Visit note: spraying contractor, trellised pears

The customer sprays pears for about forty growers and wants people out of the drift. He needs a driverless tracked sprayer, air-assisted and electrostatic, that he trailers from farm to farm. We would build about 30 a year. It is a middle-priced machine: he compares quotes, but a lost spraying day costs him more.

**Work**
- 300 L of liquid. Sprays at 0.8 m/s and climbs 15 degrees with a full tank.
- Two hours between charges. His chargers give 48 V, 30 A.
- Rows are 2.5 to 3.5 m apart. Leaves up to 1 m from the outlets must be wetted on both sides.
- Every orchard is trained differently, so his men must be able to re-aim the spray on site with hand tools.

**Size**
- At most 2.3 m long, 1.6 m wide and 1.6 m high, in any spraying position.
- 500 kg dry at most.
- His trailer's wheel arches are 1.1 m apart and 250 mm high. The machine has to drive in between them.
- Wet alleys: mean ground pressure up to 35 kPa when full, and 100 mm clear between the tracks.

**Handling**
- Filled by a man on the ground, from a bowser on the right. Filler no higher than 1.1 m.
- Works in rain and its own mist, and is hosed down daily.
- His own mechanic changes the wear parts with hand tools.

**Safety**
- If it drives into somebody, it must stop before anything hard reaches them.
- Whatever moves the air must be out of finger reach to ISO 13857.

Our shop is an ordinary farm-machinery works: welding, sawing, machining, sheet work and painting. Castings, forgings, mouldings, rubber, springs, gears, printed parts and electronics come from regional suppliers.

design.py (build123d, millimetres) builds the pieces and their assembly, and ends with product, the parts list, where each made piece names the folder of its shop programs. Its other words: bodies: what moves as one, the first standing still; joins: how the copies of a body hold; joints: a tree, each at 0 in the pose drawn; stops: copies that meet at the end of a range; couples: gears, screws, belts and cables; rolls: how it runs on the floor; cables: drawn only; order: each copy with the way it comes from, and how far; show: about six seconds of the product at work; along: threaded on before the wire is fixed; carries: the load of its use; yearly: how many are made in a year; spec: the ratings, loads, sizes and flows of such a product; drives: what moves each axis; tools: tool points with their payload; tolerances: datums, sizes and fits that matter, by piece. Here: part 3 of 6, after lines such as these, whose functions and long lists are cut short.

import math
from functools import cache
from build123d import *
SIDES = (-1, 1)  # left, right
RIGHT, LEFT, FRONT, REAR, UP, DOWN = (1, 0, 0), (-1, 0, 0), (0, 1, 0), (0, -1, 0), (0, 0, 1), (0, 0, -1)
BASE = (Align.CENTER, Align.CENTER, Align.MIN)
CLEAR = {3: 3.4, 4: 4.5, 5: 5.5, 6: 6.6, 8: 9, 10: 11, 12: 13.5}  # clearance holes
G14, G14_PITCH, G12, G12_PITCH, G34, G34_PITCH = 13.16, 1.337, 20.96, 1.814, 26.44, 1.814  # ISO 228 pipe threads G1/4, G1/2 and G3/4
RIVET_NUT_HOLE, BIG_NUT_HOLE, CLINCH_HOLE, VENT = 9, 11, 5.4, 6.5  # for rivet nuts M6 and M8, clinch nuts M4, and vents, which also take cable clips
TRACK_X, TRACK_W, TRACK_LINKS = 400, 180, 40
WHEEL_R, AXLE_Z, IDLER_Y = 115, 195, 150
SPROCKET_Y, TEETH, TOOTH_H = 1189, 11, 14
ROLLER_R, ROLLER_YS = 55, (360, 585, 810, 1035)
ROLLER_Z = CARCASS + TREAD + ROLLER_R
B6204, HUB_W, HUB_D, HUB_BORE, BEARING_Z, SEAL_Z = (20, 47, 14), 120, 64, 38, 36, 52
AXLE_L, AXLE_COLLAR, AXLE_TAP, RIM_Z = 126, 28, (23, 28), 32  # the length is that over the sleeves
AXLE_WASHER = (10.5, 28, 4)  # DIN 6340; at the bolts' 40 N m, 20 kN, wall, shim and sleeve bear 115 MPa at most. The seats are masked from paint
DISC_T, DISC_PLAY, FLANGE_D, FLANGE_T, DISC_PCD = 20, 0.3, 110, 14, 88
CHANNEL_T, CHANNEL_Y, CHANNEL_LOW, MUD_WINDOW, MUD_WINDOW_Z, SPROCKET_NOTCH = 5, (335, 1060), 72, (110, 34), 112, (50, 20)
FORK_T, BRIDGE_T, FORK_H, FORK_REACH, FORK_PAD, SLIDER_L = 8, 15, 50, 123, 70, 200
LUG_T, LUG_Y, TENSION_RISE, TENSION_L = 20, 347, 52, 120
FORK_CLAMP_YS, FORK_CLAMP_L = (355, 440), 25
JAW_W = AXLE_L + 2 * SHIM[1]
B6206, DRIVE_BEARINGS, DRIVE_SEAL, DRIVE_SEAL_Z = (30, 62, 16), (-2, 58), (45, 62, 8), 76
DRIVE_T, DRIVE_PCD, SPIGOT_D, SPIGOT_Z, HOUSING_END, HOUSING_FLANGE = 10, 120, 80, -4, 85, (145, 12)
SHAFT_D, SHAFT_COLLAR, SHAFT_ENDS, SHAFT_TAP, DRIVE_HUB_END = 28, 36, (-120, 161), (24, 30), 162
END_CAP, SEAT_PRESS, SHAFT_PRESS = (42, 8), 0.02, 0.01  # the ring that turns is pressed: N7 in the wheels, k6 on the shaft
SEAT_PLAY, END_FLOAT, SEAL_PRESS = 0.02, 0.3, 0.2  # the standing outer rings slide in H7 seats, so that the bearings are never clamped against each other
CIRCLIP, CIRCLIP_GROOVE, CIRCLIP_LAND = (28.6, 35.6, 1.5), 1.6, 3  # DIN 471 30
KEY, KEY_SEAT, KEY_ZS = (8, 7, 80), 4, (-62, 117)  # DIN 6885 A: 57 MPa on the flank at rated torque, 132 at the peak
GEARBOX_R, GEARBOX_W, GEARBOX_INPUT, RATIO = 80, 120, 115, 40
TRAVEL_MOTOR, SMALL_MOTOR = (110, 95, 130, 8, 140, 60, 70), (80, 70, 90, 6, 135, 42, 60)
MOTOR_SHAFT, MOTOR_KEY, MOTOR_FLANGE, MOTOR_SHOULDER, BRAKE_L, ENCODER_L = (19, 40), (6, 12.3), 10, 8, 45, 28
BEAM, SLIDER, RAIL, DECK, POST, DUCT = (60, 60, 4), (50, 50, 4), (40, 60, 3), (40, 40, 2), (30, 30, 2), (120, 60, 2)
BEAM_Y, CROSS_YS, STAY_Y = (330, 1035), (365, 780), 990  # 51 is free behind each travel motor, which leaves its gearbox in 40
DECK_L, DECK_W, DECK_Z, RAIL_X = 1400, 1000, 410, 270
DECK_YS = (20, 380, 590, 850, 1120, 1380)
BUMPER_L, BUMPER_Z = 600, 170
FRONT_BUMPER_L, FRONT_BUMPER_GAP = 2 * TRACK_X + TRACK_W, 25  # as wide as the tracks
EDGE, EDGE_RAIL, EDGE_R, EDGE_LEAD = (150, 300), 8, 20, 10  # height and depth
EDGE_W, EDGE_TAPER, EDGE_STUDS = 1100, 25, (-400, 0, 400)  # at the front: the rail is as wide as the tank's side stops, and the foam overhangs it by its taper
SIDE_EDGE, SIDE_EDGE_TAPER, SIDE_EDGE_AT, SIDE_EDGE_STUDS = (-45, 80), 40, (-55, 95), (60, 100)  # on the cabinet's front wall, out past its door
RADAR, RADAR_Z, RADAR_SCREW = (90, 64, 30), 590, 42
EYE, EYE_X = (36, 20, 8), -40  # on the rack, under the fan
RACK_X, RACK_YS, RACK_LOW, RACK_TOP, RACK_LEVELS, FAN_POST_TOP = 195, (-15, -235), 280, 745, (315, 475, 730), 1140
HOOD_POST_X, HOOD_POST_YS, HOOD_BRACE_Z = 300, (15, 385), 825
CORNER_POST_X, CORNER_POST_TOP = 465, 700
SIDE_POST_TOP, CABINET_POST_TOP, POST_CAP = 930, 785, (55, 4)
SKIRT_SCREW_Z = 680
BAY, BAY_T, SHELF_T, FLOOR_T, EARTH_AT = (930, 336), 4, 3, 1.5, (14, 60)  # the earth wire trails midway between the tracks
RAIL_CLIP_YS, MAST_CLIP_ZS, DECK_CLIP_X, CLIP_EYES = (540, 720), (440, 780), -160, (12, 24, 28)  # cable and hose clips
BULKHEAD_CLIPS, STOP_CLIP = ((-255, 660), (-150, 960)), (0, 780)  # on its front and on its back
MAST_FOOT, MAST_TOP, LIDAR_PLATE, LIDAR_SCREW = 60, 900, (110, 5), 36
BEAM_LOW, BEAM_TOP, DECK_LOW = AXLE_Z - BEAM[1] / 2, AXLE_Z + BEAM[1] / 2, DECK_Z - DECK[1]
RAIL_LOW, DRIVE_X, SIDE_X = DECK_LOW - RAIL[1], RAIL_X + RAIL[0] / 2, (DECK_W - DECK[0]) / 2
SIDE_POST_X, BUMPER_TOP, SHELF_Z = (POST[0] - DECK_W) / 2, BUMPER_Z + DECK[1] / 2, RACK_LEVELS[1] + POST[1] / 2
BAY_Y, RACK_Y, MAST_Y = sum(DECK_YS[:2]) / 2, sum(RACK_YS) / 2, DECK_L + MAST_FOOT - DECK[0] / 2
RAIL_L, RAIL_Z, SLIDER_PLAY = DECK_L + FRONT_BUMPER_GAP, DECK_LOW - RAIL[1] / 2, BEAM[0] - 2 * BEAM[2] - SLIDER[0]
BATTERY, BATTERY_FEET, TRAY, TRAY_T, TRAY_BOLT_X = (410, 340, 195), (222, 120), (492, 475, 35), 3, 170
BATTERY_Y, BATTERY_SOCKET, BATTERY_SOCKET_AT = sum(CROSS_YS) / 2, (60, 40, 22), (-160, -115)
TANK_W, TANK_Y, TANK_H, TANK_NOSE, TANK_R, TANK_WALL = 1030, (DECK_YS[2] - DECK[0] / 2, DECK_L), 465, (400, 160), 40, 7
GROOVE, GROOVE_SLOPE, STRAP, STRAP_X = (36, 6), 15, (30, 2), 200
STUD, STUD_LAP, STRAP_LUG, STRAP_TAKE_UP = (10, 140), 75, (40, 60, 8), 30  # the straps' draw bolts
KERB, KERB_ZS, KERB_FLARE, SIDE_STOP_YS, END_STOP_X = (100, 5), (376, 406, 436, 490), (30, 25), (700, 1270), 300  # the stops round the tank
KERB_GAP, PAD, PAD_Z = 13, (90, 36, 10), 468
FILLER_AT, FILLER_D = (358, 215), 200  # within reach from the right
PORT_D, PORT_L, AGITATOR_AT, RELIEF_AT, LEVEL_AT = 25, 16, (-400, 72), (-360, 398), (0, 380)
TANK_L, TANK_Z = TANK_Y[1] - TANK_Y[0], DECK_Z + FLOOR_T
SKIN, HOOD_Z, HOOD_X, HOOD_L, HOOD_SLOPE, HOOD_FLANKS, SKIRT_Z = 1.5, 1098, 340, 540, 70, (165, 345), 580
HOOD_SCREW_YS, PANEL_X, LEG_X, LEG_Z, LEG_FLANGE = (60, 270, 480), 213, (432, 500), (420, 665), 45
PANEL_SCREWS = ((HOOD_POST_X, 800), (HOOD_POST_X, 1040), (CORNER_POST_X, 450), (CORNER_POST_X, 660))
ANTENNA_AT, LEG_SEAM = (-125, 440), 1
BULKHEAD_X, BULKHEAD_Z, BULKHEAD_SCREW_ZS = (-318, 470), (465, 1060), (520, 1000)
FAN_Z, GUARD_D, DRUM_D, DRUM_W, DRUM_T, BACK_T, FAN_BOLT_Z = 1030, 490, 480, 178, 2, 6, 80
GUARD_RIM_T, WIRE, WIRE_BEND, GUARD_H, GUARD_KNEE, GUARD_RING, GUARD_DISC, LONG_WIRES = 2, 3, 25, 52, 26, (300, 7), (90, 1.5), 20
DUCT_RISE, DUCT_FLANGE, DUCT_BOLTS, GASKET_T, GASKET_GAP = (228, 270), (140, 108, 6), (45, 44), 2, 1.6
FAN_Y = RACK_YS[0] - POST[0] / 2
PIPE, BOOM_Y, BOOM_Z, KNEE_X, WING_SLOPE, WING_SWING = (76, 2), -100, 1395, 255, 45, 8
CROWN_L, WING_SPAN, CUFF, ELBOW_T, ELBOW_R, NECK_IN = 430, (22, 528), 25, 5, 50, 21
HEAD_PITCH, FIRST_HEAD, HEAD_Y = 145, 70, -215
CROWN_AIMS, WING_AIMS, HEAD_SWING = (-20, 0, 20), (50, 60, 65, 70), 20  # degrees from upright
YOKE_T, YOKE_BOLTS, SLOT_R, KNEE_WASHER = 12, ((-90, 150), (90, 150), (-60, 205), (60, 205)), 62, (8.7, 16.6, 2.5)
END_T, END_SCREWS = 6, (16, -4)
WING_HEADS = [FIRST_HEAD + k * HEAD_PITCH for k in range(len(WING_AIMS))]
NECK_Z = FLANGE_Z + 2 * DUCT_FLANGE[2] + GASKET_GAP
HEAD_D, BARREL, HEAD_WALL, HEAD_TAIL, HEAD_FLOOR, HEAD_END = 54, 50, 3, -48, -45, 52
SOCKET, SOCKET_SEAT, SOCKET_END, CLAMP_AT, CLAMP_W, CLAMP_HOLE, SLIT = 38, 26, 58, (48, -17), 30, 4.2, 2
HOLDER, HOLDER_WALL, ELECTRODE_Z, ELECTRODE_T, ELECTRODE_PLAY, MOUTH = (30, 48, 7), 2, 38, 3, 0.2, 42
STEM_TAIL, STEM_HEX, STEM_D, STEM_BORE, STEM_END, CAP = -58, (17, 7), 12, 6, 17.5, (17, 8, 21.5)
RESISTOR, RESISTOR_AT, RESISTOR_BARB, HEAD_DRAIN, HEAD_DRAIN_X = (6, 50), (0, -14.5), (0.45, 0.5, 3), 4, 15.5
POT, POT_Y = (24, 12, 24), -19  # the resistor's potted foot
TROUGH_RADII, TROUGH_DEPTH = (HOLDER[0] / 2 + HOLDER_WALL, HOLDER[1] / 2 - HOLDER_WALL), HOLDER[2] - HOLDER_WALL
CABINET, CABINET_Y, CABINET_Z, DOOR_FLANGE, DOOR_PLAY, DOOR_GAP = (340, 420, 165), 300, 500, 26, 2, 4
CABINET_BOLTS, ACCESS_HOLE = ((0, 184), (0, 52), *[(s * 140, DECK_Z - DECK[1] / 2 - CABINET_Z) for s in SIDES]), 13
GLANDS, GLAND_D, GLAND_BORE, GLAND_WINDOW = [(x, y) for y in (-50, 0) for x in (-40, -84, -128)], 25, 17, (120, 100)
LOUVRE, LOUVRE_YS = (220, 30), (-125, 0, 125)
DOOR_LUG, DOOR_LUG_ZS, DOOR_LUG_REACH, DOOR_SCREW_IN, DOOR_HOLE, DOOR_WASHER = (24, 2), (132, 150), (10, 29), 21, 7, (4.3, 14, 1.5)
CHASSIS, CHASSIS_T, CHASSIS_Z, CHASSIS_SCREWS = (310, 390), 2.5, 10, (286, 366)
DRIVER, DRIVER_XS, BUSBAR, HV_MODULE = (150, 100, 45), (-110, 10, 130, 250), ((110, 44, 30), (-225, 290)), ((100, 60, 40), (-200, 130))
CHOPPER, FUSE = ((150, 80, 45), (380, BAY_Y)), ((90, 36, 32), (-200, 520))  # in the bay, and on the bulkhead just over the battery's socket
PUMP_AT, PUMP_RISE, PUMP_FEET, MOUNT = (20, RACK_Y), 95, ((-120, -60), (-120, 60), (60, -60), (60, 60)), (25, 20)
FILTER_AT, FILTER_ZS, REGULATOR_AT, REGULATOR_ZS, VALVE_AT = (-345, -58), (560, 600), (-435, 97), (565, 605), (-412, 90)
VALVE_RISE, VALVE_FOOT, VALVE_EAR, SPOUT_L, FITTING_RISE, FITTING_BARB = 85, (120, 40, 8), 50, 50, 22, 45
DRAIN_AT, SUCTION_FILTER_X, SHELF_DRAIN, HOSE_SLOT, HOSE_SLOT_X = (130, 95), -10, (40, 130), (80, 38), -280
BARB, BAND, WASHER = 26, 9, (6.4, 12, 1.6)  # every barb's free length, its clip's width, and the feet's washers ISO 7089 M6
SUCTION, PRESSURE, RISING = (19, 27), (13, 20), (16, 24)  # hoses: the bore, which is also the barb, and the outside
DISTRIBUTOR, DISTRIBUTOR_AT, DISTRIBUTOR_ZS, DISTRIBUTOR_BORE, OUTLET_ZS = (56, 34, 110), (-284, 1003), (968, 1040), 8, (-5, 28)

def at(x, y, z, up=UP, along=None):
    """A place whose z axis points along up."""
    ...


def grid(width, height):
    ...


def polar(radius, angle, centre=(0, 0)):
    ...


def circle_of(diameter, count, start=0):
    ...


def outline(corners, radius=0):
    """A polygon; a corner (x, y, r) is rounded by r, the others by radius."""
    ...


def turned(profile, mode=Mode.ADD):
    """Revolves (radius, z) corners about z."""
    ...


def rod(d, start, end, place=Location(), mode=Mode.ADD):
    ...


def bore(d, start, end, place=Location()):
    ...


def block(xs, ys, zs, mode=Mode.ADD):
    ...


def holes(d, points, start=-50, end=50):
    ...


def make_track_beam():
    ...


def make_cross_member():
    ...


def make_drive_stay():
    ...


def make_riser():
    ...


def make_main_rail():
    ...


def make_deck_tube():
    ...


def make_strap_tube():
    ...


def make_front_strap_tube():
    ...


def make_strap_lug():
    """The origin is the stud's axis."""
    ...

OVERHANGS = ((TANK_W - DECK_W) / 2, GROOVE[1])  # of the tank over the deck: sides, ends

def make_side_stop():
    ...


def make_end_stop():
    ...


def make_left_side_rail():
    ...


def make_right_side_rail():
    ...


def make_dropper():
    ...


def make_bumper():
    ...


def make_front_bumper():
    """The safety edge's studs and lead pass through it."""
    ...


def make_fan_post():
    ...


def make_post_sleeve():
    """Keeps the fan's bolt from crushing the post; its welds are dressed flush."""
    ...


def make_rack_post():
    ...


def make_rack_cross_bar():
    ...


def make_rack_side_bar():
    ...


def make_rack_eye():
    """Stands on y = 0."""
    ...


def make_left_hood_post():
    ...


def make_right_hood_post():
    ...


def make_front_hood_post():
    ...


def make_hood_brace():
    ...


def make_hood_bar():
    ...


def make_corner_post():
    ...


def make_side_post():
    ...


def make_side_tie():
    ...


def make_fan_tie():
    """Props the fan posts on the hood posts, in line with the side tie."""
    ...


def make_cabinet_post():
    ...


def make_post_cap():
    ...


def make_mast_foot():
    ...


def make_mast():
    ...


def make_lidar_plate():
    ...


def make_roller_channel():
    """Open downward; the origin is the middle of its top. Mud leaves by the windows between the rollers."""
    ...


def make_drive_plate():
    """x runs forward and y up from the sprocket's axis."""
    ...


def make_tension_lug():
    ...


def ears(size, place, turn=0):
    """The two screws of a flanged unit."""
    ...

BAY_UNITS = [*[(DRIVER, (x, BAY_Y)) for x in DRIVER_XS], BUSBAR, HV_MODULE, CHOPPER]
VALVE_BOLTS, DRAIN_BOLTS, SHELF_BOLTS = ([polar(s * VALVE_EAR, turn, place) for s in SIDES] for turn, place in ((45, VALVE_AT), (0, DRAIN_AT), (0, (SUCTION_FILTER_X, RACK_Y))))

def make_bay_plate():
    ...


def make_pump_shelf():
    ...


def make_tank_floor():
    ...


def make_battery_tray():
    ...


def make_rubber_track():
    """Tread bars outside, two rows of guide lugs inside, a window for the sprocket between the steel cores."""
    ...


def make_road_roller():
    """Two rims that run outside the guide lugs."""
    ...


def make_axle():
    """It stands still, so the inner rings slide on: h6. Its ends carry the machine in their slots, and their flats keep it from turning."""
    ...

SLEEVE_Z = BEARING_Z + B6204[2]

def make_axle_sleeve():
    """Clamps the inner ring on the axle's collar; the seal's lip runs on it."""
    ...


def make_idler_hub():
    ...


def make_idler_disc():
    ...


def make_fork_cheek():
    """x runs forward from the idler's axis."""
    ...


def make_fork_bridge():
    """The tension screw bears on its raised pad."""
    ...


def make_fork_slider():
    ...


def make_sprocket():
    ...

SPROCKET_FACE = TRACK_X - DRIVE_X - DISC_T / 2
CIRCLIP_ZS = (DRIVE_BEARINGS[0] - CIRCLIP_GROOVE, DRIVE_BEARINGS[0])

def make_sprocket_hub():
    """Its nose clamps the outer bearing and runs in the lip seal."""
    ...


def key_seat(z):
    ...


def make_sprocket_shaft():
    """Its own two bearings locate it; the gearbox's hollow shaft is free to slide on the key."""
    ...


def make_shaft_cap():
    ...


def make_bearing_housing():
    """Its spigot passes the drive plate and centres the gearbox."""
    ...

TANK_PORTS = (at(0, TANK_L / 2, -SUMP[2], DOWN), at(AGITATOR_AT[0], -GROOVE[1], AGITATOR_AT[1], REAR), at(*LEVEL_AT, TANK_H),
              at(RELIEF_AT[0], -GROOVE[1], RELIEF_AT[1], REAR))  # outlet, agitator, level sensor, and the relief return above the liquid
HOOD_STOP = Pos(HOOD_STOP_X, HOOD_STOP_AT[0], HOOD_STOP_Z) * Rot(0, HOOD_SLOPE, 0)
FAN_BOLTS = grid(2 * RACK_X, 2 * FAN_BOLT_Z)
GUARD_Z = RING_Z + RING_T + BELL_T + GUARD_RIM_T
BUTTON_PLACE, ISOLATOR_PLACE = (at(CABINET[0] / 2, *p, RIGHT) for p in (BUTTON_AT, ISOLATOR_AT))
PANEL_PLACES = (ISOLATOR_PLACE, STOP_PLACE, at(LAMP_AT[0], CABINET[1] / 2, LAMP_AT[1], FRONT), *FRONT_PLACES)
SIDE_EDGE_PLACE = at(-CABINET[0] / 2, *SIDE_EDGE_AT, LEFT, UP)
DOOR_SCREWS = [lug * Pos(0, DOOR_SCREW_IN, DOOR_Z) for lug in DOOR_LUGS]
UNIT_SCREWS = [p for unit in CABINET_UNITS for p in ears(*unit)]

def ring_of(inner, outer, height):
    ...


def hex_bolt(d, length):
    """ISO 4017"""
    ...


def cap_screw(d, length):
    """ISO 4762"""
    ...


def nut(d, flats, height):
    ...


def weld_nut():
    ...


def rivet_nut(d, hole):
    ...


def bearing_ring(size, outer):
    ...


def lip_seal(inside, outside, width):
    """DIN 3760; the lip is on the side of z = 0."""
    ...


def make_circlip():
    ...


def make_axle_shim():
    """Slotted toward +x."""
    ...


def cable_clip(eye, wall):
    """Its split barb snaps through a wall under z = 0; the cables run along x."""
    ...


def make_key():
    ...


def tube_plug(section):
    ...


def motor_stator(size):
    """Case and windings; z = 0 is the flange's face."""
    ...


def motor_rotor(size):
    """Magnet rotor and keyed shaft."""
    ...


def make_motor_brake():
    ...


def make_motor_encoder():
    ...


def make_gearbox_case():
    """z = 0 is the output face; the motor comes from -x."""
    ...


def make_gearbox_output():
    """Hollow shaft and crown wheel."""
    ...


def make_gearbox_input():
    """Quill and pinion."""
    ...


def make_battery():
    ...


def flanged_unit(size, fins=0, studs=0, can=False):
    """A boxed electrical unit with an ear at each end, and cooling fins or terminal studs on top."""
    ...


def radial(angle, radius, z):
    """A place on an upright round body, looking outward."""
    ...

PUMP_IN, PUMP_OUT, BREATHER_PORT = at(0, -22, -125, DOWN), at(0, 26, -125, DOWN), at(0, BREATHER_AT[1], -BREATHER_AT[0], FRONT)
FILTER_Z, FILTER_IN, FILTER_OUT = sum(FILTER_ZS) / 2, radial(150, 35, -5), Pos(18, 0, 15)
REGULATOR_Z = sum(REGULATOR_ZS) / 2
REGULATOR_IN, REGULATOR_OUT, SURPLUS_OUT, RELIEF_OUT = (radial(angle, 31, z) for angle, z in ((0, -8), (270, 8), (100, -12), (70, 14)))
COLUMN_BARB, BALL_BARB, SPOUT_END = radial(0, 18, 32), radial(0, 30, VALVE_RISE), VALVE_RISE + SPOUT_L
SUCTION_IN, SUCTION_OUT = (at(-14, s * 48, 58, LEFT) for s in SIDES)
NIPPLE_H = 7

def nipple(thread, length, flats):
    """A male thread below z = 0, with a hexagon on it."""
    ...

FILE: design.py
def make_tank_port():
    """Spin-welded in its hole, flush with the inside of the wall; G3/4."""
    with BuildPart() as port:
        turned([(11, -TANK_WALL), (PORT_D / 2, -TANK_WALL), (PORT_D / 2, 0), (25, 0), (25, 3), (18, 5), (18, PORT_L), (G34 / 2, PORT_L), (G34 / 2, 1), (11, 1)])
    return port.part


def make_agitator():
    """The regulator's surplus, 15 L/min, leaves a 4.5 jet at 16 m/s and draws the mix in through the windows of a venturi."""
    tip = NIPPLE_H + BARB
    with BuildPart() as agitator:
        nipple(G34, 12, 32)
        turned([(0, tip), (PRESSURE[0] / 2, tip), (PRESSURE[0] / 2, 0), (10.5, 0), (10.5, -130), (0, -130)])
        turned([(0, tip), (4.5, tip), (4.5, -25), (2.25, -35), (2.25, -40), (8.5, -40), (8.5, -62), (5.5, -75), (9, -130), (0, -130)], Mode.SUBTRACT)
        block((-12, 12), (-5, 5), (-62, -40), Mode.SUBTRACT)
    return agitator.part


def make_level_sensor():
    with BuildPart() as sensor:
        nipple(G34, 12, 32)
        rod(20, -PORT_L - TANK_WALL, 0)
        turned([(0, 7), (20, 7), (20, 45, 5), (0, 45)])
        rod(14, 0, 34, at(0, 0, 26, REAR))  # socket
    return sensor.part


def make_pressure_sensor():
    with BuildPart() as sensor:
        nipple(G14, 9, 19)
        turned([(0, 7), (10, 7), (10, 36, 2), (7, 36), (7, 48), (0, 48)])
    return sensor.part


LID_THREAD = (FILLER_D - 10, 6, 4, 18)  # diameter, pitch, from, to


def make_filler_ring():
    """A ledge under its thread carries the screen."""
    r, (_, _, low, top) = LID_THREAD[0] / 2, LID_THREAD
    with BuildPart() as ring:
        turned([(r - 4, -10), (FILLER_D / 2 - 0.5, -10), (FILLER_D / 2 - 0.5, 0), (FILLER_D / 2 + 15, 0), (FILLER_D / 2 + 15, 5), (r + 7, 5), (r + 7, top), (r, top), (r, low - 3), (r - 4, low - 3)])
    return ring.part


def make_tank_lid():
    r, (_, _, low, top) = LID_THREAD[0] / 2, LID_THREAD
    with BuildPart() as lid:
        turned([(0, low), (r, low), (r, top), (r + 10, top), (r + 10, top + 9, 3), (0, top + 9)])
        block((-70, 70), (-6, 6), (top + 9, top + 24))
        bore(4, 0, top + 24, Pos(0, 30))  # breather
    return lid.part


def make_fill_screen():
    r, rim = LID_THREAD[0] / 2, LID_THREAD[2]
    with BuildPart() as screen:
        turned([(r - 0.3, rim), (r - 0.3, rim - 3), (r - 4.3, rim - 3), (70, -180), (0, -180), (0, -178), (68, -178), (r - 6.3, rim)])
    return screen.part


def elbow_path():
    """x runs along the crown from the knee."""
    return [(CROWN_L / 2 - CUFF - KNEE_X, 0), (0, 0), polar(WING_SPAN[0] + CUFF, -WING_SLOPE)]


def make_knee_hose():
    with BuildPart() as hose:
        with BuildLine(Plane.XZ):
            FilletPolyline(*elbow_path(), radius=ELBOW_R)
        with BuildSketch(Plane.YZ.offset(elbow_path()[0][0])):
            Circle(PIPE[0] / 2 + ELBOW_T)
            Circle(PIPE[0] / 2 - 0.3, mode=Mode.SUBTRACT)
        sweep()
    return hose.part


def make_hose_clip():
    """Worm drive; its housing lies on +x."""
    r = PIPE[0] / 2 + ELBOW_T
    with BuildPart() as clip:
        rod(2 * r + 1.6, -6, 6)
        rod(10, -12, 12, at(r + 5, 0, 0, FRONT))
        bore(2 * r - 0.8, -6, 6)
    return clip.part


def make_loom_strap():
    """Its eye lies on +x."""
    r = PIPE[0] / 2
    with BuildPart() as strap:
        rod(2 * r + 3, -11, 11)
        rod(15, -11, 11, Pos(r + 7.4, 0))
        bore(2 * r, -11, 11)
        bore(12, -11, 11, Pos(r + 7.4, 0))
    return strap.part


STRAINER_AXIS = at(0, 0, 30, LEFT)


def make_flushing_strainer():
    """Lies on the end plate; its bowl points inward along -x."""
    with BuildPart() as strainer:
        block((-30, END_SCREWS[0] + 9), (-14, 14), (0, 4))
        block((-30, -20), (-14, 14), (0, 20))
        rod(46, 20, 40, STRAINER_AXIS)
        revolve(STRAINER_AXIS * (Plane.XZ * outline([(0, 40), (14, 40), (14, 56), (27, 56, 4), (25, 140, 14), (0, 140)])), Axis.Z.located(STRAINER_AXIS))
        rod(12, 0, 38, at(-30, 0, 30, FRONT))
        rod(12, 0, 38, at(-30, 0, 30, REAR))
        holes(CLEAR[6], [(x, 0) for x in END_SCREWS], 0, 4)
    return strainer.part


VALVE_PORTS = [at(s * 7.5, 0, HEAD_TAIL - 29, DOWN) for s in SIDES]
VALVE_PLUG = at(0, 30, HEAD_TAIL - 26, DOWN)  # the loom runs on through it


def make_solenoid_valve():
    """The feed passes through its two push-in ports; its coil lies under the stub."""
    with BuildPart() as valve:
        block((-11, 11), (-11, 11), (HEAD_TAIL - 24, HEAD_TAIL))
        rod(24, 11, 42, at(0, 0, HEAD_TAIL - 13, FRONT))
        block((-11, 11), (23, 37), (HEAD_TAIL - 26, HEAD_TAIL - 13))
        for port in VALVE_PORTS:
            rod(13, -14, 0, port)
        bore(G14, STEM_TAIL - 1.5, HEAD_TAIL)
    return valve.part


def make_spray_tip():
    with BuildPart() as tip:
        turned([(1.9, 0), (5, 0), (5, 2), (3, 2), (3, 6), (2, 7), (0.4, 7), (0.4, 6), (1.9, 4)])
    return tip.part


RING_LEAD = (0, -sum(TROUGH_RADII) / 2)
RESISTOR_LEADS = [at(s * 6, POT_Y, HEAD_TAIL - POT[2], DOWN) for s in SIDES]  # from the left neighbour, to the right one


def make_ring_potting():
    with BuildPart() as potting:
        rod(2 * TROUGH_RADII[1], 0, TROUGH_DEPTH - ELECTRODE_T)
        holes(2 * TROUGH_RADII[0], [(0, 0)])
        holes(3, [RING_LEAD])
    return potting.part


def make_head_resistor():
    """Two barbed arms snap it into the housing's floor. The 7 kV leads are potted 20 deep in its foot, the last head's single one too; only the ring's lead, behind the resistor, plugs in."""
    r, (barb, arm, lead), top = RESISTOR[0] / 2, RESISTOR_BARB, HEAD_FLOOR + 0.1
    with BuildPart() as resistor:
        with BuildSketch(Plane.XY.offset(HEAD_TAIL)):
            with Locations((0, POT_Y)):
                SlotOverall(*POT[:2])
        extrude(amount=-POT[2])
        rod(RESISTOR[0], HEAD_TAIL, HEAD_TAIL + RESISTOR[1], Pos(*RESISTOR_AT))
        for side in SIDES:
            y0, y1 = RESISTOR_AT[1] - r, RESISTOR_AT[1] + r
            block(sorted((side * (r - arm - 2 * barb), side * r)), (y0, y1), (HEAD_TAIL, top + lead + 1), Mode.SUBTRACT)
            hook = [(r - arm, HEAD_TAIL), (r, HEAD_TAIL), (r, top), (r + barb, top), (r - 0.3, top + lead), (r - arm, top + lead)]
            extrude(Plane.XZ.offset(-RESISTOR_AT[1]) * outline([(side * x, z) for x, z in hook]), amount=0.7, both=True)
    return resistor.part


def panel_part(profile, neck, length, hole=0):
    """A round unit on a panel at z = 0, with a threaded neck for a nut below."""
    with BuildPart() as unit:
        turned([(0, 0), *profile, (0, profile[-1][1])])
        rod(neck, -length, 0)
        if hole:
            bore(hole, -length, profile[-1][1])
    return unit.part


def make_signal_lamp():
    return panel_part([(21, 0), (21, 8), (16, 12), (16, 20), (27, 24), (27, 170), (31, 174), (31, 256, 16)], 22, 14)


def make_stop_button():
    return panel_part([(15, 0), (15, 12), (11, 12), (11, 20), (20, 20), (20, 32, 8)], 22, 40)


def make_push_button():
    return panel_part([(14.5, 0), (14.5, 9, 2), (11, 9), (11, 12, 1)], 22, 30)


def make_charging_socket():
    return panel_part([(15, 0), (15, 4), (13, 4), (13, 18, 3)], 22, 30)


def make_antenna():
    return panel_part([(25, 0), (25, 8), (62, 14), (62, 44, 14), (25, 58)], 16, 14)


def make_cable_gland():
    return panel_part([(16.5, 0), (16.5, 6), (13, 6), (13, 9), (16, 9), (16, 28, 6)], GLAND_D, 10, GLAND_BORE)


def make_isolator():
    with BuildPart() as switch:
        rod(22, -45, 0)
        rod(27, 0, 4)
        extrude(Pos(0, 0, 4) * outline([(-34, -5), (16, -7), (16, 7), (-34, 5)], 4), amount=16)
    return switch.part


def make_start_button():
    return panel_part([(9.5, 0), (9.5, 2), (6, 2), (6, 6, 1)], 16, 24)


def make_louvre():
    """Snaps into the door; z = 0 is the door's face."""
    length, width = LOUVRE
    catch = [(width / 2 - 0.1, 0), (width / 2 - 0.1, -SKIN - 0.1), (width / 2 + 0.5, -SKIN - 0.1), (width / 2 - 0.1, -8), (width / 2 - 1.3, -8), (width / 2 - 1.3, 0)]
    with BuildPart() as louvre:
        with BuildSketch():
            RectangleRounded(length + 10, width + 10, 4)
        extrude(amount=3)
        for side in SIDES:
            extrude(Plane.YZ * outline([(side * y, z) for y, z in catch]), amount=length / 2 - 2.2, both=True)
        for y in (-8, 0, 8):
            extrude(Plane.YZ * outline([(y, 0), (y + 3, 0), (y, 3), (y - 3, 3)]), amount=length / 2 - 8, both=True, mode=Mode.SUBTRACT)
    return louvre.part


def make_lidar():
    with BuildPart() as lidar:
        turned([(0, 0), (52, 0), (52, 18), (50, 18), (50, 56), (52, 56), (52, 72, 5), (0, 72)])
        holes(6, circle_of(2 * LIDAR_SCREW, 2), 0, 14)
    return lidar.part


def make_obstacle_radar():
    with BuildPart() as radar:
        with BuildSketch():
            RectangleRounded(24, 2 * RADAR_SCREW + 18, 6)
        extrude(amount=4)
        with BuildSketch():
            RectangleRounded(*RADAR[:2], 8)
        extrude(amount=RADAR[2])
        holes(CLEAR[6], circle_of(2 * RADAR_SCREW, 2, 90))
    return radar.part


def foam_edge(span, tapers, rail, studs, lead, grip):
    """Skinned foam round a switching strip, on an aluminium rail that stands on z = 0; the studs and the sleeve of its lead point back."""
    (height, depth), (left, right) = EDGE, span
    plan = [(left, EDGE_RAIL), (right, EDGE_RAIL), (right - tapers[1], depth, EDGE_R), (left + tapers[0], depth, EDGE_R)]
    with BuildPart() as edge:
        Box(rail, height, EDGE_RAIL, align=BASE)
        extrude(Plane.XZ * outline(plan), amount=height / 2, both=True)
        for stud in studs:
            rod(6, -grip - 10, 0, Pos(*stud))
        rod(EDGE_LEAD, -grip - 6, 0, Pos(lead, 0))
    return edge.part


def make_safety_edge():
    half = EDGE_W / 2 + EDGE_TAPER
    return foam_edge((-half, half), (EDGE_TAPER, EDGE_TAPER), EDGE_W, [(x, 0) for x in EDGE_STUDS], DECK_CLIP_X, RAIL[0])


def make_cabinet_safety_edge():
    """x runs outward; the foam overhangs its rail and the door's flange."""
    return foam_edge(SIDE_EDGE, (0, SIDE_EDGE_TAPER), -2 * SIDE_EDGE[0], grid(*SIDE_EDGE_STUDS), 0, SKIN)


# ---------------------------------------------------------------- places

def copies(shape, places):
    return [place * shape for place in places]


def on(place, points, z=0, flip=False):
    return [place * Pos(x, y, z) * (FLIP if flip else Location()) for x, y in points]


def each_on(places, *moves):
    return [place * move for place in places for move in moves]


def standing(x, y, low, top):
    return Pos(x, y, (low + top) / 2)


FLIP = Rot(180, 0, 0)
ENDS = (FLIP, Location())  # inboard, outboard
ROLLERS = [at(s * TRACK_X, y, ROLLER_Z, (s, 0, 0)) for s in SIDES for y in ROLLER_YS]
IDLERS = [at(s * TRACK_X, IDLER_Y, AXLE_Z, (s, 0, 0)) for s in SIDES]
HUBS = ROLLERS + IDLERS
AXLE_SEATS = [p for hubs, wall in ((ROLLERS, CHANNEL_T), (IDLERS, FORK_T)) for p in each_on(each_on(hubs, *ENDS), Pos(0, 0, JAW_W / 2 + wall))]
FORKS = [Pos(s * TRACK_X, IDLER_Y, AXLE_Z) for s in SIDES]
SHIMS = [at(hub.position.X + side * way * AXLE_L / 2, hub.position.Y, hub.position.Z, (side * way, 0, 0), slot)
         for hubs, slot in ((ROLLERS, UP), (IDLERS, FRONT)) for hub in hubs for side in [math.copysign(1, hub.position.X)] for way in SIDES]
FORK_BACK = FORK_REACH + BRIDGE_T
FORK_CLAMPS = [at(s * (TRACK_X + BEAM[0] / 2), y, AXLE_Z, (s, 0, 0)) for s in SIDES for y in FORK_CLAMP_YS]  # they press the slider on the beam's inner wall
TENSIONERS = [at(s * TRACK_X, IDLER_Y + FORK_BACK, AXLE_Z + TENSION_RISE, FRONT) for s in SIDES]
DRIVES = [at(s * DRIVE_X, SPROCKET_Y, AXLE_Z, (s, 0, 0)) for s in SIDES]
MOTOR_X = DRIVE_X - GEARBOX_W / 2
MOTORS = [at(s * MOTOR_X, SPROCKET_Y - GEARBOX_INPUT, AXLE_Z, FRONT, LEFT) for s in SIDES]
SHAFT_CAPS = each_on(DRIVES, Pos(0, 0, DRIVE_HUB_END))
TRAY_PLACE = Pos(0, BATTERY_Y, BEAM_LOW)
TRAY_NUTS, BATTERY_BOLTS = on(TRAY_PLACE, grid(2 * TRAY_BOLT_X, CROSS_YS[1] - CROSS_YS[0]), flip=True), grid(2 * BATTERY_FEET[0], 2 * BATTERY_FEET[1])

BAY_PLACE, SHELF = Pos(0, 0, DECK_Z + BAY_T), Pos(PUMP_AT[0], RACK_Y, SHELF_Z + SHELF_T)
BAY_PLACES = [BAY_PLACE * Pos(*place) * Rot(0, 0, 90) for _, place in BAY_UNITS]
PUMP = SHELF * at(0, 0, MOUNT[1] + PUMP_RISE, RIGHT)
FILTER, REGULATOR, VALVE = Pos(*FILTER_AT, FILTER_Z), Pos(*REGULATOR_AT, REGULATOR_Z), BAY_PLACE * Pos(*VALVE_AT)
MANIFOLD = at(DISTRIBUTOR_AT[0], -SKIN, DISTRIBUTOR_AT[1], REAR)
INLET = MANIFOLD * at(DISTRIBUTOR_BORE, -DISTRIBUTOR[2] / 2, DISTRIBUTOR[1] / 2, REAR)
OUTLETS = on(MANIFOLD, [(DISTRIBUTOR_BORE, y) for y in OUTLET_ZS], DISTRIBUTOR[1])
TANK = Pos(0, TANK_Y[0], TANK_Z)
FILLER = TANK * Pos(*FILLER_AT, TANK_H)
PORTS = each_on([TANK], *TANK_PORTS)
TEE, AGITATOR, LEVEL_SENSOR, RELIEF_TAIL = each_on(PORTS, Pos(0, 0, PORT_L))
DRAIN_VALVE, SUCTION_FILTER = at(*DRAIN_AT, DECK_Z, DOWN, FRONT), at(SUCTION_FILTER_X, RACK_Y, SHELF_Z, DOWN)
FOOT_GRIPS = ((VALVE_BOLTS, DECK_Z, BAY_T), (DRAIN_BOLTS, DECK_Z - VALVE_FOOT[2], BAY_T), (SHELF_BOLTS, SHELF_Z - VALVE_FOOT[2], SHELF_T))  # bolts, lowest face, plate
FOOT_HEADS = [Pos(*p, low + plate + VALVE_FOOT[2]) for bolts, low, plate in FOOT_GRIPS for p in bolts]
FOOT_NUTS = [at(*p, low, DOWN) for bolts, low, _ in FOOT_GRIPS for p in bolts]
# Rubber hoses: size, and the roots of the two barbs
TEE_BARBS, TAIL = [TEE * radial(angle, FITTING_BARB - BARB, FITTING_RISE) for angle in (180, 0)], Pos(0, 0, NIPPLE_H)
HOSES = {
    "drain": (SUCTION, TEE_BARBS[1], DRAIN_VALVE * BALL_BARB),
    "sump": (SUCTION, TEE_BARBS[0], VALVE * COLUMN_BARB),
    "valve": (SUCTION, VALVE * BALL_BARB, SUCTION_FILTER * SUCTION_IN),
    "suction": (SUCTION, SUCTION_FILTER * SUCTION_OUT, PUMP * PUMP_IN),
    "delivery": (PRESSURE, PUMP * PUMP_OUT, REGULATOR * REGULATOR_IN),
    "agitator": (PRESSURE, REGULATOR * SURPLUS_OUT, AGITATOR * TAIL),
    "relief": (PRESSURE, REGULATOR * RELIEF_OUT, RELIEF_TAIL * TAIL),
    "filter": (PRESSURE, REGULATOR * REGULATOR_OUT, FILTER * FILTER_IN),
    "rising": (RISING, FILTER * FILTER_OUT, INLET * TAIL),
}
BARB_CLIPS = {size: [root * Pos(0, 0, BARB / 2) for kind, *roots in HOSES.values() if kind == size for root in roots] for size in (SUCTION, PRESSURE, RISING)}
STRAP_ENDS = [at(s * STRAP_X, TANK_Y[0], DECK_Z - DECK[1] / 2, REAR) for s in SIDES]
STRAP_LUGS = [Pos(s * STRAP_X, TANK_Y[1] + STRAP[1] + STUD[0] / 2, DECK_LOW - STRAP_LUG[2]) for s in SIDES]
SIDE_STOPS = [at(s * DECK_W / 2, y, 0, (0, -s, 0), (s, 0, 0)) for s in SIDES for y in SIDE_STOP_YS]
END_STOPS = [at(s * END_STOP_X, y, 0, (end, 0, 0), (0, end, 0)) for end, y in zip(SIDES, TANK_Y) for s in SIDES]
TANK_PADS = [stop * at(overhang + KERB_GAP, PAD_Z, 0, LEFT, UP) for stops, overhang in zip((SIDE_STOPS, END_STOPS), OVERHANGS) for stop in stops]
SAFETY_EDGE, RADAR_PLACE = at(0, RAIL_L + RAIL[0], RAIL_Z, FRONT), at(0, MAST_Y + POST[0] / 2, RADAR_Z, FRONT)
ANTENNA, LIDAR = Pos(*ANTENNA_AT, HOOD_Z + SKIN), Pos(0, MAST_Y, MAST_TOP)

FAN = at(0, FAN_Y, FAN_Z, REAR)
SMALL_MOTORS = [FAN * Rot(0, 0, 180), PUMP * FLIP]
GUARD, WIRE_TOP = FAN * Pos(0, 0, GUARD_Z), GUARD_H + WIRE / 2 - 0.03
CROWN = Pos(0, BOOM_Y, BOOM_Z)
KNEES = [CROWN * Pos(s * KNEE_X, 0, 0) for s in SIDES]
WINGS = [knee * Rot(0, 90 - s * (90 - WING_SLOPE), 0) for s, knee in zip(SIDES, KNEES)]
WING_WAYS = [tuple(wing.x_axis.direction) for wing in WINGS]
KNEE_BOLTS = each_on(WINGS, *[at(x, FAN_Y - BOOM_Y, 0, FRONT) for x in (0, SLOT_R)])  # pivot, then clamp
WING_ENDS = [wing * at(WING_SPAN[1], 0, 0, RIGHT, (0, 0, s)) for s, wing in zip(SIDES, WINGS)]
STRAINERS = each_on(WING_ENDS, Pos(0, 0, END_T))
LOOM_STRAPS = [wing * at(run - 32, 0, 0, RIGHT, (0, 0, -s)) for s, wing in zip(SIDES, WINGS) for run in WING_HEADS[1:]]
CLIPS = [p * Rot(0, 90, 0) for s, wing in zip(SIDES, WINGS) for p in (CROWN * Pos(s * (CROWN_L - CUFF) / 2, 0, 0), wing * Pos(WING_SPAN[0] + CUFF / 2, 0, 0) * Rot(90 - 90 * s, 0, 0))]
RIGHT_HEADS = [(*polar(run, -WING_SLOPE, (KNEE_X, BOOM_Z)), aim) for run, aim in zip(WING_HEADS, WING_AIMS)]
HEAD_SPOTS = [*[(-x, z, -aim) for x, z, aim in RIGHT_HEADS[::-1]], *[(k * HEAD_PITCH, BOOM_Z, aim) for k, aim in enumerate(CROWN_AIMS, -1)], *RIGHT_HEADS]
HEADS = [Pos(x, HEAD_Y, z) * Rot(0, aim, 0) for x, z, aim in HEAD_SPOTS]  # from left to right
HOLDERS = each_on(HEADS, Pos(0, 0, ELECTRODE_Z))
CLAMP_FACES = each_on(HEADS, at(CLAMP_W / 2, *CLAMP_AT, RIGHT), at(-CLAMP_W / 2, *CLAMP_AT, LEFT))  # screw head, nut

NECK_SCREWS = on(Pos(0, BOOM_Y, NECK_Z), grid(2 * DUCT_BOLTS[0], 2 * DUCT_BOLTS[1]))

BOX = at(-DECK_W / 2, CABINET_Y, CABINET_Z, LEFT, REAR)
PLATE = BOX * Pos(0, 0, CHASSIS_Z + CHASSIS_T)
GLAND_PLACES, CABINET_EDGE = on(BOX, GLANDS, flip=True), BOX * SIDE_EDGE_PLACE
PANEL_PARTS, BUTTON = [*each_on([BOX], *PANEL_PLACES), Pos(0, 0, HOOD_Z) * HOOD_STOP], BOX * BUTTON_PLACE
BULKHEAD_Y = DECK_YS[1] + DECK[0] / 2 + SKIN
MAIN_FUSE = at(FUSE[1][0], BULKHEAD_Y, FUSE[1][1], FRONT)
FUSE_SCREWS = ears(FUSE[0], (0, 0))
CLINCH_NUTS = [*[BOX * p * Pos(0, 0, -SKIN - DOOR_LUG[1]) * FLIP for p in DOOR_SCREWS], *on(PLATE, UNIT_SCREWS, -CHASSIS_T, True), *on(MAIN_FUSE, FUSE_SCREWS, -SKIN, True)]
EARTH_LUGS = [BAY_PLACE * Pos(*EARTH_AT, z) * turn * Rot(0, 0, 180) for z, turn in ((0, Location()), (-BAY_T, FLIP))]  # on the bay plate and under it

# Rivet nuts, each with the thickness that its screw holds
HOOD_NUTS = [(Pos(s * HOOD_POST_X, y, HOOD_Z), SKIN) for s in SIDES for y in HOOD_SCREW_YS]
PANEL_NUTS = [(at(x, 0, z, REAR), SKIN) for x, z in PANEL_SCREWS]
CABINET_NUTS = [(place, SKIN) for place in on(BOX, CABINET_BOLTS)]
FILTER_NUTS = [(at(-HOOD_POST_X, 0, z, REAR), 4) for z in FILTER_ZS]
REGULATOR_NUTS = [(at(SIDE_POST_X, POST[0], z, FRONT), 4) for z in REGULATOR_ZS]
DISTRIBUTOR_NUTS = [(at(-HOOD_POST_X, 0, z, REAR), SKIN + DISTRIBUTOR[1]) for z in DISTRIBUTOR_ZS]
BULKHEAD_NUTS = [(at(s * HOOD_POST_X, DECK_YS[1] + DECK[0] / 2, z, FRONT), SKIN) for s in SIDES for z in BULKHEAD_SCREW_ZS]
SKIRT_NUTS = [(at(CORNER_POST_X + POST[0] / 2, HOOD_POST_YS[0], SKIRT_SCREW_Z, RIGHT), SKIN)]
RADAR_NUTS = [(place, 4) for place in on(RADAR_PLACE, circle_of(2 * RADAR_SCREW, 2, 90))]
COVER_NUTS = HOOD_NUTS + PANEL_NUTS + CABINET_NUTS + FILTER_NUTS + REGULATOR_NUTS + BULKHEAD_NUTS + SKIRT_NUTS + RADAR_NUTS

# Cable clips, each with the piece that it is pushed into
TIE_Z, SIDE_TIE_X = SIDE_POST_TOP - POST[1] / 2, (SIDE_POST_X - HOOD_POST_X) / 2
RAIL_CLIPS = [(at(s * (RAIL_X - RAIL[0] / 2), y, RAIL_Z, (-s, 0, 0)), f"Main rail-{k}") for k, s in enumerate(SIDES, 1) for y in RAIL_CLIP_YS]
RISERS = [(s, y) for s in SIDES for y in CROSS_YS]
HOSE_HOLDERS = [(at(s * (RAIL_X - RAIL[0] / 2), y, (BEAM_TOP + RAIL_LOW) / 2, (-s, 0, 0)), f"Riser-{k}") for k, (s, y) in enumerate(RISERS, 1)]
SMALL_CLIPS = [*[(at(DECK_CLIP_X, DECK_YS[k], DECK_LOW, DOWN, FRONT), f"Deck tube-{k}") for k in (3, 4)], *[(at(-POST[0] / 2, MAST_Y, z, LEFT, UP), "Mast-1") for z in MAST_CLIP_ZS],
               (at(0, POST[0], TIE_Z, FRONT, UP), "Fan tie-1"), (at(SIDE_TIE_X, HOOD_POST_YS[0], TIE_Z - POST[1] / 2, DOWN, REAR), "Side tie-1"),
               *[(at(x, BULKHEAD_Y, z, FRONT, UP), "Bulkhead-1") for x, z in BULKHEAD_CLIPS], (at(STOP_CLIP[0], BULKHEAD_Y - SKIN, STOP_CLIP[1], REAR), "Bulkhead-1"),
               *[(at(s * HOOD_POST_X, sum(HOOD_POST_YS) / 2, HOOD_BRACE_Z - POST[1] / 2, DOWN, FRONT), f"Hood brace-{k}") for k, s in enumerate(SIDES, 1)]]

# Open tube ends, each with its tube
DECK_ENDS = [*[(at(s * BUMPER_L / 2, -DECK[0] / 2, BUMPER_Z, (s, 0, 0)), "Bumper-1") for s in SIDES], (at(0, DECK_L + MAST_FOOT, DECK_Z - DECK[1] / 2, FRONT), "Mast foot-1"),
             *[(at(s * SIDE_X, y, DECK_Z - DECK[1] / 2, way), tube) for s, tube in zip(SIDES, ("Left side rail-1", "Right side rail-1")) for y, way in ((0, REAR), (DECK_L, FRONT))]]
RAIL_ENDS = [*[(at(s * RAIL_X, 0, RAIL_Z, REAR), f"Main rail-{k}") for k, s in enumerate(SIDES, 1)],
             *[(at(s * FRONT_BUMPER_L / 2, RAIL_L + RAIL[0] / 2, RAIL_Z, (s, 0, 0)), "Front bumper-1") for s in SIDES]]
POST_ENDS = [*[(at(s * RACK_X, y, z), f"{tube}-{k}") for k, s in enumerate(SIDES, 1) for y, z, tube in zip(RACK_YS, (FAN_POST_TOP, RACK_TOP), ("Fan post", "Rack post"))],
             (at(SIDE_POST_X, HOOD_POST_YS[0], SIDE_POST_TOP), "Side post-1"), (at(CORNER_POST_X, HOOD_POST_YS[0], CORNER_POST_TOP), "Corner post-1")]

if __name__ == "__main__":
    assembly = Compound(children=[
        *copies(make_track_beam(), [Pos(s * TRACK_X, sum(BEAM_Y) / 2, AXLE_Z) * Rot(0, 90 - 90 * s, 0) for s in SIDES]),  # Track beam
        *copies(weld_nut(), FORK_CLAMPS),  # Beam nut
        *copies(make_roller_channel(), [Pos(s * TRACK_X, sum(CHANNEL_Y) / 2, BEAM_LOW) for s in SIDES]),  # Roller channel
        *copies(make_tension_lug(), [at(s * TRACK_X, LUG_Y + LUG_T, BEAM_TOP, REAR) for s in SIDES]),  # Tension lug
        *copies(make_cross_member(), [Pos(0, y, AXLE_Z) for y in CROSS_YS]),  # Cross member
        *copies(make_riser(), [standing(s * RAIL_X, y, BEAM_TOP, RAIL_LOW) * Rot(0, 0, 90 + 90 * s) for s, y in RISERS]),  # Riser
        *copies(make_main_rail(), [Pos(s * RAIL_X, RAIL_L / 2, RAIL_Z) * Rot(0, 90 + 90 * s, 0) for s in SIDES]),  # Main rail
        *copies(make_drive_plate(), [at(s * (DRIVE_X + DRIVE_T / 2) - DRIVE_T / 2, SPROCKET_Y, AXLE_Z, RIGHT) for s in SIDES]),  # Drive plate
        *copies(make_drive_stay(), [Pos(s * (DRIVE_X + DRIVE_T + TRACK_X - BEAM[0] / 2) / 2, STAY_Y, AXLE_Z) for s in SIDES]),  # Drive stay
        *copies(make_deck_tube(), [standing(0, DECK_YS[k], DECK_LOW, DECK_Z) for k in (0, 1, 3, 4)]),  # Deck tube
        standing(0, DECK_YS[2], DECK_LOW, DECK_Z) * make_strap_tube(),  # Strap tube-1
        standing(0, DECK_YS[5], DECK_LOW, DECK_Z) * make_front_strap_tube(),  # Front strap tube-1
        *copies(make_strap_lug(), STRAP_LUGS),  # Strap lug
        *copies(make_side_stop(), SIDE_STOPS),  # Side stop
        *copies(make_end_stop(), END_STOPS),  # End stop
        Pos(0, RAIL_L + RAIL[0] / 2, RAIL_Z) * make_front_bumper(),  # Front bumper-1
        standing(-SIDE_X, DECK_L / 2, DECK_LOW, DECK_Z) * make_left_side_rail(),  # Left side rail-1
        standing(SIDE_X, DECK_L / 2, DECK_LOW, DECK_Z) * make_right_side_rail(),  # Right side rail-1
        *copies(make_dropper(), [standing(s * RAIL_X, DECK_YS[0], BUMPER_TOP - DECK[1], RAIL_LOW) for s in SIDES]),  # Dropper
        Pos(0, -DECK[0] / 2, BUMPER_Z) * make_bumper(),  # Bumper-1
        *copies(make_fan_post(), [standing(s * RACK_X, RACK_YS[0], BUMPER_TOP, FAN_POST_TOP) for s in SIDES]),  # Fan post
        *copies(make_post_sleeve(), on(FAN, FAN_BOLTS, -POST[0])),  # Post sleeve
        *copies(make_rack_post(), [standing(s * RACK_X, RACK_YS[1], RACK_LOW, RACK_TOP) for s in SIDES]),  # Rack post
        *copies(make_rack_cross_bar(), [*[Pos(0, RACK_YS[0], z) for z in RACK_LEVELS], *[Pos(0, RACK_YS[1], z) for z in RACK_LEVELS[1:]]]),  # Rack cross bar
        *copies(make_rack_side_bar(), [Pos(s * RACK_X, RACK_Y, z) for s in SIDES for z in RACK_LEVELS]),  # Rack side bar
        at(EYE_X, RACK_YS[0], RACK_TOP, REAR) * make_rack_eye(),  # Rack eye-1
        Pos(0, RACK_Y, SHELF_Z) * make_pump_shelf(),  # Pump shelf-1
        standing(-HOOD_POST_X, HOOD_POST_YS[0], DECK_Z, HOOD_Z - POST[1]) * make_left_hood_post(),  # Left hood post-1
        standing(HOOD_POST_X, HOOD_POST_YS[0], DECK_Z, HOOD_Z - POST[1]) * make_right_hood_post(),  # Right hood post-1
        *copies(make_front_hood_post(), [standing(s * HOOD_POST_X, HOOD_POST_YS[1], DECK_Z, HOOD_Z - POST[1]) for s in SIDES]),  # Front hood post
        *copies(make_hood_brace(), [Pos(s * HOOD_POST_X, sum(HOOD_POST_YS) / 2, HOOD_BRACE_Z) for s in SIDES]),  # Hood brace
        *copies(make_hood_bar(), [Pos(s * HOOD_POST_X, HOOD_L / 2, HOOD_Z - POST[1] / 2) for s in SIDES]),  # Hood bar
        standing(CORNER_POST_X, HOOD_POST_YS[0], DECK_Z, CORNER_POST_TOP) * make_corner_post(),  # Corner post-1
        standing(SIDE_POST_X, HOOD_POST_YS[0], DECK_Z, SIDE_POST_TOP) * make_side_post(),  # Side post-1
        Pos(SIDE_TIE_X, HOOD_POST_YS[0], TIE_Z) * make_side_tie(),  # Side tie-1
        Pos(0, HOOD_POST_YS[0], TIE_Z) * make_fan_tie(),  # Fan tie-1
        standing(SIDE_POST_X, CABINET_Y, DECK_Z, CABINET_POST_TOP) * make_cabinet_post(),  # Cabinet post-1
        Pos(SIDE_POST_X, CABINET_Y, CABINET_POST_TOP) * make_post_cap(),  # Post cap-1
        Pos(0, BAY_Y, DECK_Z) * make_bay_plate(),  # Bay plate-1
        Pos(0, sum(TANK_Y) / 2, DECK_Z) * make_tank_floor(),  # Tank floor-1
        standing(0, DECK_L + MAST_FOOT / 2, DECK_LOW, DECK_Z) * make_mast_foot(),  # Mast foot-1
        standing(0, MAST_Y, DECK_Z, MAST_TOP) * make_mast(),  # Mast-1
        LIDAR * make_lidar_plate(),  # Lidar plate-1
        *copies(rivet_nut(6, RIVET_NUT_HOLE), [place for place, _ in COVER_NUTS + DISTRIBUTOR_NUTS]),  # Rivet nut
        *copies(rivet_nut(8, BIG_NUT_HOLE), TRAY_NUTS + STRAP_ENDS),  # Large rivet nut
        *copies(tube_plug(DECK), [place for place, _ in DECK_ENDS]),  # Deck plug
        *copies(tube_plug(RAIL), [place for place, _ in RAIL_ENDS]),  # Rail plug
        *copies(tube_plug(POST), [place for place, _ in POST_ENDS]),  # Post plug
        *copies(cable_clip(CLIP_EYES[0], POST[2]), [place for place, _ in SMALL_CLIPS]),  # Cable clip
        *copies(cable_clip(CLIP_EYES[1], RAIL[2]), [place for place, _ in RAIL_CLIPS]),  # Large cable clip
        *copies(cable_clip(CLIP_EYES[2], RAIL[2]), [place for place, _ in HOSE_HOLDERS]),  # Hose holder

        *copies(make_rubber_track(), [Pos(s * TRACK_X, 0, 0) for s in SIDES]),  # Rubber track
        *copies(make_road_roller(), ROLLERS),  # Road roller
        *copies(make_idler_hub(), IDLERS),  # Idler hub
        *copies(make_idler_disc(), IDLERS),  # Idler disc
        *copies(cap_screw(10, 35), [p for idler in IDLERS for p in on(idler, circle_of(DISC_PCD, 4), -DISC_T / 2, True)]),  # Idler screw
        *copies(make_axle(), ROLLERS + each_on(IDLERS, Rot(0, 0, 90))),  # Axle
        *copies(bearing_ring(B6204, False), each_on(each_on(HUBS, *ENDS), Pos(0, 0, BEARING_Z))),  # Hub bearing inner ring
        *copies(bearing_ring(B6204, True), each_on(each_on(HUBS, *ENDS), Pos(0, 0, BEARING_Z))),  # Hub bearing outer ring
        *copies(lip_seal(AXLE_COLLAR, B6204[1], 7), each_on(each_on(HUBS, *ENDS), Pos(0, 0, SEAL_Z))),  # Hub seal
        *copies(make_axle_sleeve(), each_on(each_on(HUBS, *ENDS), Pos(0, 0, SLEEVE_Z))),  # Axle sleeve
        *copies(make_axle_shim(), SHIMS),  # Axle shim
        *copies(ring_of(*AXLE_WASHER), AXLE_SEATS),  # Axle washer
        *copies(hex_bolt(10, 25), each_on(AXLE_SEATS, Pos(0, 0, AXLE_WASHER[2]))),  # Axle bolt, thread lock
        *copies(make_fork_cheek(), each_on(FORKS, *[at(s * (JAW_W + FORK_T) / 2, 0, 0, RIGHT) for s in SIDES])),  # Fork cheek
        *copies(make_fork_bridge(), each_on(FORKS, at(0, FORK_BACK, 0, REAR))),  # Fork bridge
        *copies(make_fork_slider(), [fork * Pos(-s * SLIDER_PLAY / 2, FORK_BACK + SLIDER_L / 2, 0) for s, fork in zip(SIDES, FORKS)]),  # Fork slider
        *copies(hex_bolt(8, FORK_CLAMP_L), each_on(FORK_CLAMPS, Pos(0, 0, FORK_CLAMP_L - BEAM[2] - SLIDER_PLAY))),  # Fork clamp screw
        *copies(nut(8, 13, 6.8), each_on(FORK_CLAMPS, Pos(0, 0, 6.5))),  # Fork clamp lock nut
        *copies(hex_bolt(16, TENSION_L), each_on(TENSIONERS, Pos(0, 0, TENSION_L))),  # Tension screw
        *copies(nut(16, 24, 14.8), each_on(TENSIONERS, Pos(0, 0, LUG_Y + LUG_T - IDLER_Y - FORK_BACK))),  # Tension lock nut

        *copies(make_gearbox_case(), DRIVES),  # Gearbox case
        *copies(make_gearbox_output(), DRIVES),  # Gearbox output
        *copies(make_gearbox_input(), MOTORS),  # Gearbox input
        *copies(motor_stator(TRAVEL_MOTOR), MOTORS),  # Travel motor stator
        *copies(motor_rotor(TRAVEL_MOTOR), MOTORS),  # Travel motor rotor
        *copies(make_motor_brake(), each_on(MOTORS, Pos(0, 0, -TRAVEL_MOTOR[4]))),  # Travel motor brake
        *copies(make_motor_encoder(), each_on(MOTORS, Pos(0, 0, -TRAVEL_MOTOR[4] - BRAKE_L))),  # Travel motor encoder
        *copies(cap_screw(8, 25), [p for motor in MOTORS for p in on(motor, circle_of(TRAVEL_MOTOR[2], 4, 45), -MOTOR_FLANGE, True)]),  # Travel motor screw
        *copies(make_bearing_housing(), DRIVES),  # Bearing housing
        *copies(cap_screw(10, 40), [p for drive in DRIVES for p in on(drive, circle_of(DRIVE_PCD, 4, 45), DRIVE_T + HOUSING_FLANGE[1])]),  # Housing screw
        *copies(bearing_ring(B6206, False), each_on(DRIVES, *[Pos(0, 0, z) for z in DRIVE_BEARINGS])),  # Drive bearing inner ring
        *copies(bearing_ring(B6206, True), each_on(DRIVES, *[Pos(0, 0, z) for z in DRIVE_BEARINGS])),  # Drive bearing outer ring
        *copies(lip_seal(DRIVE_SEAL[0], DRIVE_SEAL[1] + SEAL_PRESS, DRIVE_SEAL[2]), each_on(DRIVES, Pos(0, 0, DRIVE_SEAL_Z))),  # Drive seal
        *copies(make_sprocket_shaft(), DRIVES),  # Sprocket shaft
        *copies(make_circlip(), each_on(DRIVES, Pos(0, 0, CIRCLIP_ZS[1] - CIRCLIP[2]))),  # Circlip
        *copies(make_key(), each_on(DRIVES, *[key_seat(z).location for z in KEY_ZS])),  # Key
        *copies(make_sprocket_hub(), DRIVES),  # Sprocket hub
        *copies(make_shaft_cap(), SHAFT_CAPS),  # Shaft cap
        *copies(hex_bolt(12, 30), each_on(SHAFT_CAPS, Pos(0, 0, END_CAP[1]))),  # Shaft bolt, thread lock
        *copies(make_sprocket(), each_on(DRIVES, Pos(0, 0, SPROCKET_FACE + DISC_T / 2))),  # Sprocket
        *copies(cap_screw(10, 30), [p for drive in DRIVES for p in on(drive, circle_of(DISC_PCD, 6, 30), SPROCKET_FACE + DISC_T)]),  # Sprocket screw

        TRAY_PLACE * make_battery_tray(),  # Battery tray-1
        TRAY_PLACE * make_battery(),  # Battery-1
        *copies(hex_bolt(8, 20), on(TRAY_PLACE, BATTERY_BOLTS, 3)),  # Battery bolt
        *copies(nut(8, 13, 9.2), on(TRAY_PLACE, BATTERY_BOLTS, -TRAY_T, True)),  # Battery nut
        *copies(hex_bolt(8, 20), each_on(TRAY_NUTS, Pos(0, 0, TRAY_T))),  # Tray bolt, thread lock
        *copies(flanged_unit(DRIVER, fins=8), BAY_PLACES[:2]),  # Travel driver
        *copies(flanged_unit(DRIVER, fins=8), BAY_PLACES[2:4]),  # Small motor driver
